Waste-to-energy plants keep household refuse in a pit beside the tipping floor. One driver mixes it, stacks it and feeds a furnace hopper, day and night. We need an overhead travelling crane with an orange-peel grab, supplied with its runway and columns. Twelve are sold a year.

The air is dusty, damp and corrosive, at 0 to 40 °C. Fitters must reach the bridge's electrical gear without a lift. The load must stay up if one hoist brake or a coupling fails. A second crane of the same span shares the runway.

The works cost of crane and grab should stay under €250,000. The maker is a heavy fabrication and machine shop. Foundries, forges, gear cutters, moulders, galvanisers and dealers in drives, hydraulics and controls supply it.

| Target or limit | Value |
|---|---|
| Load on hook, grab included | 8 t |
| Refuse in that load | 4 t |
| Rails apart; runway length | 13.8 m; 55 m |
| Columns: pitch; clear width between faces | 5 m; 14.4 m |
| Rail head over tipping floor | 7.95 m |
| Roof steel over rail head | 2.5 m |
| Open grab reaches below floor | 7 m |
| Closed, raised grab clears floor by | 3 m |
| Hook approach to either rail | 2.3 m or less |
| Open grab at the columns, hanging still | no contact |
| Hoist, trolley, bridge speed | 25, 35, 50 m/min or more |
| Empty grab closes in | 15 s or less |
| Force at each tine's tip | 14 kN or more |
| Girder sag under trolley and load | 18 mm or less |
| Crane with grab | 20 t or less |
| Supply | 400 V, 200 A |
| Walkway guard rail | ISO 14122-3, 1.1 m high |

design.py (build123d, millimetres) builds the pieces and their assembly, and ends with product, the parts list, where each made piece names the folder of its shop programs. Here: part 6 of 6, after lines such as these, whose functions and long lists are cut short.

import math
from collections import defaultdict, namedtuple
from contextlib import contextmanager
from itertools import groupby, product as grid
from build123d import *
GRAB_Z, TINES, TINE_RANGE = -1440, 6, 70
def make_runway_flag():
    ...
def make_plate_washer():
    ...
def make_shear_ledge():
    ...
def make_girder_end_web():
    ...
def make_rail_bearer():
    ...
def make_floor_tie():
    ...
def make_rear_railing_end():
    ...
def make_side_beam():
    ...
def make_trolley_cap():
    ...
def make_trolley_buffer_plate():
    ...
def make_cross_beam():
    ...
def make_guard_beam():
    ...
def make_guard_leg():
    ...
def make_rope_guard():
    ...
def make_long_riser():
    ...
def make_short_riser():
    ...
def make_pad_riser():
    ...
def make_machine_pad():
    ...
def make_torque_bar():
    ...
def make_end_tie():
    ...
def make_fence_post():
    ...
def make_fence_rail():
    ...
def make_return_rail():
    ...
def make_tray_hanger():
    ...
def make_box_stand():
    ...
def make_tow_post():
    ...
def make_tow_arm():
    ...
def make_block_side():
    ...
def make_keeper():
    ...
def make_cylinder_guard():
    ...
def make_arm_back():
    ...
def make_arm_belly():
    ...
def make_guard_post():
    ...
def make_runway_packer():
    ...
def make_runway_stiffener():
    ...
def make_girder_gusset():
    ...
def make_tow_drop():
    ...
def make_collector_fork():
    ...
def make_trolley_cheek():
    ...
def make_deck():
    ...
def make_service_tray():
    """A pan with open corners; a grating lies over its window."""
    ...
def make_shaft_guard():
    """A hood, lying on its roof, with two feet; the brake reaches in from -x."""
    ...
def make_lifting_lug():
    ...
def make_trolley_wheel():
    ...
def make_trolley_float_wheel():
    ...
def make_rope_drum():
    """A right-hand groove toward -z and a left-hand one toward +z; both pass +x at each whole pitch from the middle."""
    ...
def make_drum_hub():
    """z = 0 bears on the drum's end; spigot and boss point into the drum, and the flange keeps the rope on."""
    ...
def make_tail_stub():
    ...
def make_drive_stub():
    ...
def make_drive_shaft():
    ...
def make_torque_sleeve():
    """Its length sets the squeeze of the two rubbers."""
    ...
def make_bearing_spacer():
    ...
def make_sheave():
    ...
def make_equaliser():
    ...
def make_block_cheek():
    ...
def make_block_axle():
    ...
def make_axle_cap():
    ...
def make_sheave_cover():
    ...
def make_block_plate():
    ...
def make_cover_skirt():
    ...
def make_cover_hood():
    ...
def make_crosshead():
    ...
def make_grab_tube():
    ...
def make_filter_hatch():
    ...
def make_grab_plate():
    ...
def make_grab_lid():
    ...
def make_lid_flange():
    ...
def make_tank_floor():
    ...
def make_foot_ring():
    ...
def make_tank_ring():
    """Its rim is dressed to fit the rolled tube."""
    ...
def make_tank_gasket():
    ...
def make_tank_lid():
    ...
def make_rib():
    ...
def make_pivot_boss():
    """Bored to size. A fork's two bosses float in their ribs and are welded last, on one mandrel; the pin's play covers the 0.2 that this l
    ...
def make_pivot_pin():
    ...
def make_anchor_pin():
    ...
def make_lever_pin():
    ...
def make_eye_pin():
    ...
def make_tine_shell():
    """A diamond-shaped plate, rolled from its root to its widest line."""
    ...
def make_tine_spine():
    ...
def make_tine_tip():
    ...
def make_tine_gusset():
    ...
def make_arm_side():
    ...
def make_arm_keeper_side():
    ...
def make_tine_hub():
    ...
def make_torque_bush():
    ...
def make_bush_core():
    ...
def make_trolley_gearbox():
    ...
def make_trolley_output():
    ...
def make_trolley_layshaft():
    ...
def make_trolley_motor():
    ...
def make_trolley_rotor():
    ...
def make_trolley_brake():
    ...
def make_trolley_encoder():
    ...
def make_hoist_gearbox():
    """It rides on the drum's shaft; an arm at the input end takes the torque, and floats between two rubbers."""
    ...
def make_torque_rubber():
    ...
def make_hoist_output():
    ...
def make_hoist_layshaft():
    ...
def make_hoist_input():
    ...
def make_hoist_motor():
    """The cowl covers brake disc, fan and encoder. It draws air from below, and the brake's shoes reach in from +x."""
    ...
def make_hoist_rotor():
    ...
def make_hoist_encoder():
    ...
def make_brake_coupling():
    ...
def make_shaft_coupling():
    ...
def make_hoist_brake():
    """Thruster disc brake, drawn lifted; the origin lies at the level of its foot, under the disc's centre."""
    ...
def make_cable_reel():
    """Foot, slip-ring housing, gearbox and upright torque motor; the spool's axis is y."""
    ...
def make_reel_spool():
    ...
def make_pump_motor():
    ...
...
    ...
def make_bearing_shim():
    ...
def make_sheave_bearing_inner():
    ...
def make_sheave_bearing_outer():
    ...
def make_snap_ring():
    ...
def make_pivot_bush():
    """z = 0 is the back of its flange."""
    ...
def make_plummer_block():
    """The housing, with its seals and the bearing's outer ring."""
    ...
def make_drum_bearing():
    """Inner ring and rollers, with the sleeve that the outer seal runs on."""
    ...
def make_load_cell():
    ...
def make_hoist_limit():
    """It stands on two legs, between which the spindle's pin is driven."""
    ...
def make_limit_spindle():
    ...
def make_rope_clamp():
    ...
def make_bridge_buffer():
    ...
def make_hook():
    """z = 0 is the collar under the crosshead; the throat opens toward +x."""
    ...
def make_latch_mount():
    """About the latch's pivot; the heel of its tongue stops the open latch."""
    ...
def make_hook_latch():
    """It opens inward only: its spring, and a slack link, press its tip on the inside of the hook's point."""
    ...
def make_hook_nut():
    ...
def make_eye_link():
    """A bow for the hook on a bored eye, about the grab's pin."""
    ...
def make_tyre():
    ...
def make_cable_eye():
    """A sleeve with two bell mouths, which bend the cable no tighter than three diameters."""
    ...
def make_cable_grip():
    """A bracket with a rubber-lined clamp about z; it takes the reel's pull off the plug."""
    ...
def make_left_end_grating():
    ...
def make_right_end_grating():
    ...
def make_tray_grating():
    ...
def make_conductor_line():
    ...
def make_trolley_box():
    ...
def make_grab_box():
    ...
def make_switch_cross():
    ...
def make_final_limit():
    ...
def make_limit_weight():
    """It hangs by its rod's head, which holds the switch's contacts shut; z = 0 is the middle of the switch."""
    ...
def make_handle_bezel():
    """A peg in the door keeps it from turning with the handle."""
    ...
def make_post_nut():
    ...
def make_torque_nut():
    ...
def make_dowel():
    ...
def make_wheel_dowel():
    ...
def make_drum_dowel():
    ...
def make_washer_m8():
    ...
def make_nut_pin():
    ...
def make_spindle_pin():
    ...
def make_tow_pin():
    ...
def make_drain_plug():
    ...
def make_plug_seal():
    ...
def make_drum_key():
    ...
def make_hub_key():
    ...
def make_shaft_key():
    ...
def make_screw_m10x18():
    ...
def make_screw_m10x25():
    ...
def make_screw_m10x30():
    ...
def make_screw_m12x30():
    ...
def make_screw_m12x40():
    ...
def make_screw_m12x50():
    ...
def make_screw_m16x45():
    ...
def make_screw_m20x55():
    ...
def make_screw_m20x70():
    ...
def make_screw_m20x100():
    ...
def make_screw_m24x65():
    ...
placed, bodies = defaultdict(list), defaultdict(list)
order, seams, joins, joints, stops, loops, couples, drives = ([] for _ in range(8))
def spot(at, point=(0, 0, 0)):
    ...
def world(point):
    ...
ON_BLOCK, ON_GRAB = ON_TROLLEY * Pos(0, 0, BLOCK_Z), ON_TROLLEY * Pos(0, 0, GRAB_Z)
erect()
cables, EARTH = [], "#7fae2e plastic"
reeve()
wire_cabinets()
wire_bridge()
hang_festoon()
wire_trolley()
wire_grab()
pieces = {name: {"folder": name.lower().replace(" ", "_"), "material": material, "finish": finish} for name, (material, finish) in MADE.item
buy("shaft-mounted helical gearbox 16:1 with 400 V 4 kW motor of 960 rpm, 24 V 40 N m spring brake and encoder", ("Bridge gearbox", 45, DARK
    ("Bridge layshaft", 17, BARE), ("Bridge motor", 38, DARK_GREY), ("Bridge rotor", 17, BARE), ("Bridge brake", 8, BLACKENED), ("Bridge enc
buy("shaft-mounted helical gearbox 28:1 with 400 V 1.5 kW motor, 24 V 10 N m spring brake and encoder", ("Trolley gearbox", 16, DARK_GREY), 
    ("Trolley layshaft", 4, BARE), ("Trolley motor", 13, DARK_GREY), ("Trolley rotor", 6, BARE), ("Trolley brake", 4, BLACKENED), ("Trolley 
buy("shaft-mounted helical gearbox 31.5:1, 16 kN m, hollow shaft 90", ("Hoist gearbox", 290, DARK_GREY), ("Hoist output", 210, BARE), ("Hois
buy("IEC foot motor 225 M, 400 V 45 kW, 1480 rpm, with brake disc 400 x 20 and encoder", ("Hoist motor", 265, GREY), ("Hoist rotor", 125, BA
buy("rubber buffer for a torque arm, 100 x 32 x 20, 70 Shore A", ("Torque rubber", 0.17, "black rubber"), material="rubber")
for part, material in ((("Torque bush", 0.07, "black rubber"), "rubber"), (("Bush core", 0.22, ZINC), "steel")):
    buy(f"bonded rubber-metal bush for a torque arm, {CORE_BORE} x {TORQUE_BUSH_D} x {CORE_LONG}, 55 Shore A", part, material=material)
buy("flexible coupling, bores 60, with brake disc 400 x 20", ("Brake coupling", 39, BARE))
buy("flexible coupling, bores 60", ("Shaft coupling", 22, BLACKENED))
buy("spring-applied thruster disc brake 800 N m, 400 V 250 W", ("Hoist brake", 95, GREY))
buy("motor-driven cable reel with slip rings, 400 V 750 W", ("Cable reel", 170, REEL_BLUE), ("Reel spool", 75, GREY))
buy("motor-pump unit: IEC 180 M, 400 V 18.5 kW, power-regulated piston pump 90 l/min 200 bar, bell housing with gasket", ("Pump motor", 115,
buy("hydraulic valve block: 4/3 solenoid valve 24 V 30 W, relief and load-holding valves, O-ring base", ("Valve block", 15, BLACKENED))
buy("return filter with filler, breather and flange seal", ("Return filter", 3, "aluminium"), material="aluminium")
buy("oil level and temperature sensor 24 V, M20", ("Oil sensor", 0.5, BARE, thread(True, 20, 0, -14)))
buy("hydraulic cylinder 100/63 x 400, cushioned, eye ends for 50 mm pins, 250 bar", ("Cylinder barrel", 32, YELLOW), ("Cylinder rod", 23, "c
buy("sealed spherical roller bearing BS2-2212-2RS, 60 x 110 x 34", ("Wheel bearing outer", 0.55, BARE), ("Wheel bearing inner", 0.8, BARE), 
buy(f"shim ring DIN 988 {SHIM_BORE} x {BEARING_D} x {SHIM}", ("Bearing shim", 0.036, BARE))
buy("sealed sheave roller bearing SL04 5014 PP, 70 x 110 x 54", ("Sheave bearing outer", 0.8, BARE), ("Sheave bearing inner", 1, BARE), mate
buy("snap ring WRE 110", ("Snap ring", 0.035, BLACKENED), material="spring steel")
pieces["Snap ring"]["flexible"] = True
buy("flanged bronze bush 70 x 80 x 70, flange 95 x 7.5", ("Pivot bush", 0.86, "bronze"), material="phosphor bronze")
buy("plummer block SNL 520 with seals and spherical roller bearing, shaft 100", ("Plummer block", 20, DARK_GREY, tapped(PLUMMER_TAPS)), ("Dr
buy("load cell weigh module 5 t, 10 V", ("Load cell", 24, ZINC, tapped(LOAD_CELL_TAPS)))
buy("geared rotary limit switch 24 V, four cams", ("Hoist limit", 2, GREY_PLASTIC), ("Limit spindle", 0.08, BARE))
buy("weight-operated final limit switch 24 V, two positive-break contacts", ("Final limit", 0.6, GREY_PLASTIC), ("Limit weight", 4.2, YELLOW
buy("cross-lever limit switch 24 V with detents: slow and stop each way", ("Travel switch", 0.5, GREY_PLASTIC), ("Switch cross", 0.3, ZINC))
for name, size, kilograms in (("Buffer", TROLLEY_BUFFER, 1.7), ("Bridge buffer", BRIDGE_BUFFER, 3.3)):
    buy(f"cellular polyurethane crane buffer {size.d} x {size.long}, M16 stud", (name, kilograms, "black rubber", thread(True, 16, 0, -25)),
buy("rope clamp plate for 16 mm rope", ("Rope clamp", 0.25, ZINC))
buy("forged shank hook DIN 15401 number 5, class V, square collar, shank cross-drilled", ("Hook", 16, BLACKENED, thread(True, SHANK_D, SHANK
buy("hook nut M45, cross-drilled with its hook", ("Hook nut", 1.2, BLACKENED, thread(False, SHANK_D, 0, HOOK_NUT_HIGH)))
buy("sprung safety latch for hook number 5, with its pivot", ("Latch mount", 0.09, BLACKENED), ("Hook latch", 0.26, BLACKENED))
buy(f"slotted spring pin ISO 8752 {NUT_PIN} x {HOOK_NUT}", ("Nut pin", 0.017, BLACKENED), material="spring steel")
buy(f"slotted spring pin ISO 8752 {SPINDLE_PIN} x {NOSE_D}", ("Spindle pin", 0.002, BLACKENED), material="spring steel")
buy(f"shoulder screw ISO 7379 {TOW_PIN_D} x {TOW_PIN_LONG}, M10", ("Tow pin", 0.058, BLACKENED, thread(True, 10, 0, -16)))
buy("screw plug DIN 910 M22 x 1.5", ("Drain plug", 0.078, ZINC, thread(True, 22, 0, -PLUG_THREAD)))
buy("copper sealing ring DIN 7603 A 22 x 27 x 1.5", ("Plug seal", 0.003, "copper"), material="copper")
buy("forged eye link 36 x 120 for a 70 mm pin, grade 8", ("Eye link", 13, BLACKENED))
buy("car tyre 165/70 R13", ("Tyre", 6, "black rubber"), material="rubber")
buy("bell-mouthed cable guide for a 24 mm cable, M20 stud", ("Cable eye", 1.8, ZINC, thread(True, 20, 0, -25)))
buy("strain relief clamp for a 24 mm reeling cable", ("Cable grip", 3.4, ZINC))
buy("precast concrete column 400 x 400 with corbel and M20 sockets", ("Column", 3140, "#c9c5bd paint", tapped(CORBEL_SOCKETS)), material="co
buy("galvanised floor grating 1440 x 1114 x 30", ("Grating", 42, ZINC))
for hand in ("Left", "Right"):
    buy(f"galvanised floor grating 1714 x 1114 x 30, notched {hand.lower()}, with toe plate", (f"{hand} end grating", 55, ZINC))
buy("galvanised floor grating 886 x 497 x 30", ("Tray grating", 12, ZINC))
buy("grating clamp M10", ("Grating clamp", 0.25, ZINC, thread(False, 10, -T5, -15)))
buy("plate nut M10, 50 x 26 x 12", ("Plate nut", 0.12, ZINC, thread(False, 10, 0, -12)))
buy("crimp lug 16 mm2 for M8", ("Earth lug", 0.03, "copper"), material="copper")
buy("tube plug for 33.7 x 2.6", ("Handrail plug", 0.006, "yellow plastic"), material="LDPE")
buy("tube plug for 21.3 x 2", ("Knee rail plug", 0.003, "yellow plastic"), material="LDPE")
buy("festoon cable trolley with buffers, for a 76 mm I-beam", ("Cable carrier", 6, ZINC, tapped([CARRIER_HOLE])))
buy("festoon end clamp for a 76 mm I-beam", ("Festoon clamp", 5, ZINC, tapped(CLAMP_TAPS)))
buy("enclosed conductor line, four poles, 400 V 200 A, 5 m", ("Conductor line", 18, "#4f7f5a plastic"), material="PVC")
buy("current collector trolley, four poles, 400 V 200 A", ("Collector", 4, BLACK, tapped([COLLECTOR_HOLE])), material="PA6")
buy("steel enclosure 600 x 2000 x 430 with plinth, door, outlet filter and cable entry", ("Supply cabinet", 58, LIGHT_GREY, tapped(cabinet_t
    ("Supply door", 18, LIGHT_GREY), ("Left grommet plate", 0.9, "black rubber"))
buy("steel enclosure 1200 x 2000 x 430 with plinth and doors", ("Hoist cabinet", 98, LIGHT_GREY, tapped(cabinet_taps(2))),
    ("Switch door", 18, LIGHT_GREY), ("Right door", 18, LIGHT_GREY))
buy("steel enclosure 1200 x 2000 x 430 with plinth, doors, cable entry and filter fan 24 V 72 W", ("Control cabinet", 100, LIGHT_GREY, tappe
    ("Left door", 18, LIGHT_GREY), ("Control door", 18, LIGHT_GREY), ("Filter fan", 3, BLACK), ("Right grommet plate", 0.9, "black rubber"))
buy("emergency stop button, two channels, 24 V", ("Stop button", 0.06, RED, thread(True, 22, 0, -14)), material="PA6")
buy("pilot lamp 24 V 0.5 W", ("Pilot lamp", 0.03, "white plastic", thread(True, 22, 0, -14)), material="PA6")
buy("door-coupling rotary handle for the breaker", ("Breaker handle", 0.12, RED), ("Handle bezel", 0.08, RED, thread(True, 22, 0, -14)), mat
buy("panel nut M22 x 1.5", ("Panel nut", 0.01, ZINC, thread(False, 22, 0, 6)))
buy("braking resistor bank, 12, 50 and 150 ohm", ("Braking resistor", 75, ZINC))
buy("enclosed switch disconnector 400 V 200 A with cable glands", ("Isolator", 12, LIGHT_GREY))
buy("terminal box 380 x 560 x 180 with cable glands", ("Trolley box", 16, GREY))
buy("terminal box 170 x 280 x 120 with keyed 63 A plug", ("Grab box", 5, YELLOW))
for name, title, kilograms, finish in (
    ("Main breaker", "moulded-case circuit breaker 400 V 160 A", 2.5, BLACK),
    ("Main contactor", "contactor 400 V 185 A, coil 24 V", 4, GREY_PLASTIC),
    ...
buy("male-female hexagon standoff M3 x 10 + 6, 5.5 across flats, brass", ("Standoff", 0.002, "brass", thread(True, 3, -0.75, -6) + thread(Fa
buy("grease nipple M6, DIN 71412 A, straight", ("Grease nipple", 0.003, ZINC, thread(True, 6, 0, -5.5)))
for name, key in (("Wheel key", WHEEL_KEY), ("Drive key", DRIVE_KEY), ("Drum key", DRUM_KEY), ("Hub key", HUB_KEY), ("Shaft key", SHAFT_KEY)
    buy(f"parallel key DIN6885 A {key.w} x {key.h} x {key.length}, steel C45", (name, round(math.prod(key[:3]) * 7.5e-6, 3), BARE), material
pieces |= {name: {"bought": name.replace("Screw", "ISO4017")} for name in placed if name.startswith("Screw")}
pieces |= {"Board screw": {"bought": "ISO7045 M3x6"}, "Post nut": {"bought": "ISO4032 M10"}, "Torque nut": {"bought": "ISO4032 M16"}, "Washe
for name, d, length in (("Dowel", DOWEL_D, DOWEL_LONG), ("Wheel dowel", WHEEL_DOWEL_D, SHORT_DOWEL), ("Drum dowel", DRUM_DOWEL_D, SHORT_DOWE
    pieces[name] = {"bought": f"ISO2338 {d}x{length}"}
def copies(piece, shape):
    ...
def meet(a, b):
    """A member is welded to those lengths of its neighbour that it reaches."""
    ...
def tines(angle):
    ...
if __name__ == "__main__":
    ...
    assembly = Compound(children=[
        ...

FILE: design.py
        *copies("Guard beam", make_guard_beam()),  # Guard beam
        *copies("Guard leg", make_guard_leg()),  # Guard leg
        *copies("Rope guard", make_rope_guard()),  # Rope guard
        *copies("Cross beam", make_cross_beam()),  # Cross beam
        *copies("Side beam", make_side_beam()),  # Side beam
        *copies("Trolley cheek", make_trolley_cheek()),  # Trolley cheek
        *copies("Trolley cap", make_trolley_cap()),  # Trolley cap
        *copies("Trolley buffer plate", make_trolley_buffer_plate()),  # Trolley buffer plate
        *copies("Machine pad", make_machine_pad()),  # Machine pad
        *copies("Torque bar", make_torque_bar()),  # Torque bar
        *copies("Deck", make_deck()),  # Deck
        *copies("End tie", make_end_tie()),  # End tie
        *copies("Tray hanger", make_tray_hanger()),  # Tray hanger
        *copies("Fence post", make_fence_post()),  # Fence post
        *copies("Service tray", make_service_tray()),  # Service tray
        *copies("Fence rail", make_fence_rail()),  # Fence rail
        *copies("Box stand", make_box_stand()),  # Box stand
        *copies("Guard post", make_guard_post()),  # Guard post
        *copies("Tow post", make_tow_post()),  # Tow post
        *copies("Tow arm", make_tow_arm()),  # Tow arm
        *copies("Tow drop", make_tow_drop()),  # Tow drop
        *copies("Tray grating", make_tray_grating()),  # Tray grating
        *copies("Trolley wheel", make_trolley_wheel()),  # Trolley wheel
        *copies("Trolley float wheel", make_trolley_float_wheel()),  # Trolley float wheel
        *copies("Trolley gearbox", make_trolley_gearbox()),  # Trolley gearbox
        *copies("Trolley output", make_trolley_output()),  # Trolley output
        *copies("Trolley layshaft", make_trolley_layshaft()),  # Trolley layshaft
        *copies("Trolley rotor", make_trolley_rotor()),  # Trolley rotor
        *copies("Trolley motor", make_trolley_motor()),  # Trolley motor
        *copies("Trolley brake", make_trolley_brake()),  # Trolley brake
        *copies("Trolley encoder", make_trolley_encoder()),  # Trolley encoder
        *copies("Equaliser", make_equaliser()),  # Equaliser
        *copies("Sheave bearing outer", make_sheave_bearing_outer()),  # Sheave bearing outer
        *copies("Sheave bearing inner", make_sheave_bearing_inner()),  # Sheave bearing inner
        *copies("Eye pin", make_eye_pin()),  # Eye pin
        *copies("Keeper", make_keeper()),  # Keeper
        *copies("Screw M10x18", make_screw_m10x18()),  # Screw M10x18
        *copies("Trolley box", make_trolley_box()),  # Trolley box
        *copies("Load cell", make_load_cell()),  # Load cell
        *copies("Screw M16x45", make_screw_m16x45()),  # Screw M16x45
        *copies("Tail stub", make_tail_stub()),  # Tail stub
        *copies("Drive stub", make_drive_stub()),  # Drive stub
        *copies("Rope clamp", make_rope_clamp()),  # Rope clamp
        *copies("Plummer block", make_plummer_block()),  # Plummer block
        *copies("Drum bearing", make_drum_bearing()),  # Drum bearing
        *copies("Hoist limit", make_hoist_limit()),  # Hoist limit
        *copies("Limit spindle", make_limit_spindle()),  # Limit spindle
        *copies("Drum key", make_drum_key()),  # Drum key
        *copies("Hoist output", make_hoist_output()),  # Hoist output
        *copies("Hoist layshaft", make_hoist_layshaft()),  # Hoist layshaft
        *copies("Hoist input", make_hoist_input()),  # Hoist input
        *copies("Hoist gearbox", make_hoist_gearbox()),  # Hoist gearbox
        *copies("Drive shaft", make_drive_shaft()),  # Drive shaft
        *copies("Shaft key", make_shaft_key()),  # Shaft key
        *copies("Shaft coupling", make_shaft_coupling()),  # Shaft coupling
        *copies("Brake coupling", make_brake_coupling()),  # Brake coupling
        *copies("Hoist motor", make_hoist_motor()),  # Hoist motor
        *copies("Hoist rotor", make_hoist_rotor()),  # Hoist rotor
        *copies("Hoist encoder", make_hoist_encoder()),  # Hoist encoder
        *copies("Hoist brake", make_hoist_brake()),  # Hoist brake
        *copies("Shaft guard", make_shaft_guard()),  # Shaft guard
        *copies("Cable reel", make_cable_reel()),  # Cable reel
        *copies("Reel spool", make_reel_spool()),  # Reel spool
        *copies("Block cheek", make_block_cheek()),  # Block cheek
        *copies("Block side", make_block_side()),  # Block side
        *copies("Block axle", make_block_axle()),  # Block axle
        *copies("Crosshead", make_crosshead()),  # Crosshead
        *copies("Sheave", make_sheave()),  # Sheave
        *copies("Sheave cover", make_sheave_cover()),  # Sheave cover
        *copies("Cover skirt", make_cover_skirt()),  # Cover skirt
        *copies("Cover hood", make_cover_hood()),  # Cover hood
        *copies("Axle cap", make_axle_cap()),  # Axle cap
        *copies("Cable eye", make_cable_eye()),  # Cable eye
        *copies("Grab tube", make_grab_tube()),  # Grab tube
        *copies("Tank ring", make_tank_ring()),  # Tank ring
        *copies("Tank floor", make_tank_floor()),  # Tank floor
        *copies("Lid flange", make_lid_flange()),  # Lid flange
        *copies("Rib", make_rib()),  # Rib
        *copies("Pivot boss", make_pivot_boss()),  # Pivot boss
        *copies("Foot ring", make_foot_ring()),  # Foot ring
        *copies("Tank gasket", make_tank_gasket()),  # Tank gasket
        *copies("Tank lid", make_tank_lid()),  # Tank lid
        *copies("Pump motor", make_pump_motor()),  # Pump motor
        *copies("Pump", make_pump()),  # Pump
        *copies("Pump rotor", make_pump_rotor()),  # Pump rotor
        *copies("Screw M12x40", make_screw_m12x40()),  # Screw M12x40
        *copies("Valve block", make_valve_block()),  # Valve block
        *copies("Return filter", make_return_filter()),  # Return filter
        *copies("Oil sensor", make_oil_sensor()),  # Oil sensor
        *copies("Screw M12x30", make_screw_m12x30()),  # Screw M12x30
        *copies("Screw M12x50", make_screw_m12x50()),  # Screw M12x50
        *copies("Tine spine", make_tine_spine()),  # Tine spine
        *copies("Tine tip", make_tine_tip()),  # Tine tip
        *copies("Tine shell", make_tine_shell()),  # Tine shell
        *copies("Tine gusset", make_tine_gusset()),  # Tine gusset
        *copies("Arm side", make_arm_side()),  # Arm side
        *copies("Arm keeper side", make_arm_keeper_side()),  # Arm keeper side
        *copies("Tine hub", make_tine_hub()),  # Tine hub
        *copies("Arm belly", make_arm_belly()),  # Arm belly
        *copies("Arm back", make_arm_back()),  # Arm back
        *copies("Pivot bush", make_pivot_bush()),  # Pivot bush
        *copies("Cylinder barrel", make_cylinder_barrel()),  # Cylinder barrel
        *copies("Cylinder rod", make_cylinder_rod()),  # Cylinder rod
        *copies("Lever pin", make_lever_pin()),  # Lever pin
        *copies("Pivot pin", make_pivot_pin()),  # Pivot pin
        *copies("Anchor pin", make_anchor_pin()),  # Anchor pin
        *copies("Cylinder guard", make_cylinder_guard()),  # Cylinder guard
        *copies("Screw M10x30", make_screw_m10x30()),  # Screw M10x30
        *copies("Grab box", make_grab_box()),  # Grab box
        *copies("Grab lid", make_grab_lid()),  # Grab lid
        *copies("Lifting lug", make_lifting_lug()),  # Lifting lug
        *copies("Eye link", make_eye_link()),  # Eye link
        *copies("Screw M20x55", make_screw_m20x55()),  # Screw M20x55
        *copies("Hook", make_hook()),  # Hook
        *copies("Hook latch", make_hook_latch()),  # Hook latch
        *copies("Tyre", make_tyre()),  # Tyre
        *copies("Hook nut", make_hook_nut()),  # Hook nut
        *copies("Conductor line", make_conductor_line()),  # Conductor line
        *copies("Runway packer", make_runway_packer()),  # Runway packer
        *copies("Runway stiffener", make_runway_stiffener()),  # Runway stiffener
        *copies("Runway flag", make_runway_flag()),  # Runway flag
        *copies("Plate washer", make_plate_washer()),  # Plate washer
        *copies("Rail bearer", make_rail_bearer()),  # Rail bearer
        *copies("Girder gusset", make_girder_gusset()),  # Girder gusset
        *copies("Shear ledge", make_shear_ledge()),  # Shear ledge
        *copies("Collector fork", make_collector_fork()),  # Collector fork
        *copies("Floor tie", make_floor_tie()),  # Floor tie
        *copies("Rear railing end", make_rear_railing_end()),  # Rear railing end
        *copies("Return rail", make_return_rail()),  # Return rail
        *copies("Torque sleeve", make_torque_sleeve()),  # Torque sleeve
        *copies("Bearing spacer", make_bearing_spacer()),  # Bearing spacer
        *copies("Block plate", make_block_plate()),  # Block plate
        *copies("Filter hatch", make_filter_hatch()),  # Filter hatch
        *copies("Grab plate", make_grab_plate()),  # Grab plate
        *copies("Screw M20x70", make_screw_m20x70()),  # Screw M20x70
        *copies("Screw M20x100", make_screw_m20x100()),  # Screw M20x100
        *copies("Screw M24x65", make_screw_m24x65()),  # Screw M24x65
        *copies("Screw M10x25", make_screw_m10x25()),  # Screw M10x25
        *copies("Post nut", make_post_nut()),  # Post nut
        *copies("Dowel", make_dowel()),  # Dowel
        *copies("Left end grating", make_left_end_grating()),  # Left end grating
        *copies("Right end grating", make_right_end_grating()),  # Right end grating
        *copies("Switch cross", make_switch_cross()),  # Switch cross
        *copies("Bridge buffer", make_bridge_buffer()),  # Bridge buffer
        *copies("Handle bezel", make_handle_bezel()),  # Handle bezel
        *copies("Snap ring", make_snap_ring()),  # Snap ring
        *copies("Final limit", make_final_limit()),  # Final limit
        *copies("Limit weight", make_limit_weight()),  # Limit weight
        *copies("Torque rubber", make_torque_rubber()),  # Torque rubber
        *copies("Spindle pin", make_spindle_pin()),  # Spindle pin
        *copies("Plug seal", make_plug_seal()),  # Plug seal
        *copies("Drain plug", make_drain_plug()),  # Drain plug
        *copies("Cable grip", make_cable_grip()),  # Cable grip
        *copies("Latch mount", make_latch_mount()),  # Latch mount
        *copies("Nut pin", make_nut_pin()),  # Nut pin
        *copies("Tow pin", make_tow_pin()),  # Tow pin
        *copies("Girder end web", make_girder_end_web()),  # Girder end web
        *copies("Long riser", make_long_riser()),  # Long riser
        *copies("Short riser", make_short_riser()),  # Short riser
        *copies("Pad riser", make_pad_riser()),  # Pad riser
        *copies("Rope drum", make_rope_drum()),  # Rope drum
        *copies("Drum hub", make_drum_hub()),  # Drum hub
        *copies("Hub key", make_hub_key()),  # Hub key
        *copies("Drum dowel", make_drum_dowel()),  # Drum dowel
        *copies("Wheel dowel", make_wheel_dowel()),  # Wheel dowel
        *copies("Washer M8", make_washer_m8()),  # Washer M8
        *copies("Bearing shim", make_bearing_shim()),  # Bearing shim
        *copies("Torque bush", make_torque_bush()),  # Torque bush
        *copies("Bush core", make_bush_core()),  # Bush core
        *copies("Torque nut", make_torque_nut()),  # Torque nut
    ])

    product = {
        "name": "Overhead refuse crane, 8 t, with orange-peel grab",
        "yearly": 12,
        "pieces": pieces,
        "bodies": bodies,
        "joins": [[a, b, "weld"] for a, b in seams if meet(a, b)] + joins,  # MAG fillet and butt welds
        "joints": joints,
        "stops": stops,
        "loops": loops,
        "couples": couples,
        "drives": drives,
        "cables": cables,
        "order": order,
        "tolerances": {"together": [["Rope drum", "Drum hub"], *grid(("Bridge cheek", "Trolley cheek"), ("Open cartridge", "Closed cartridge"))]},  # dowel holes
        "tools": [{"on": "Foot ring-1", "at": world(spot(ON_GRAB, (0, 0, -2200))), "payload_kg": 4000}],  # 8 t on the hook, less 4 t of grab and oil
        "show": [
            {"move": {"hoist": 4200}, "seconds": 1.1},
            {"move": tines(TINE_RANGE) | {"pump": 720}, "seconds": 0.9},
            {"move": {"hoist": 0, "bridge": 9000, "trolley": 3500}, "seconds": 2.2},
            {"move": tines(0) | {"pump": 1440}, "seconds": 0.8},
            {"move": {"bridge": 0, "trolley": 0}, "seconds": 1},
        ],
        "stands": False,
        "mounted": [f"Column-{k + 1}" for k in range(len(placed["Column"]))],
        "digs": [f"{piece}-{k + 1}" for piece in ("Tine tip", "Tine shell", "Tine spine", "Tine gusset") for k in range(len(placed[piece]))],
        "spec": {"grams": 108_500_000, "volts": 400, "watts": 76000},  # an estimate: 16.5 t of crane, on 1.5 t of runway a bay and 24 columns of 3.15 t
    }
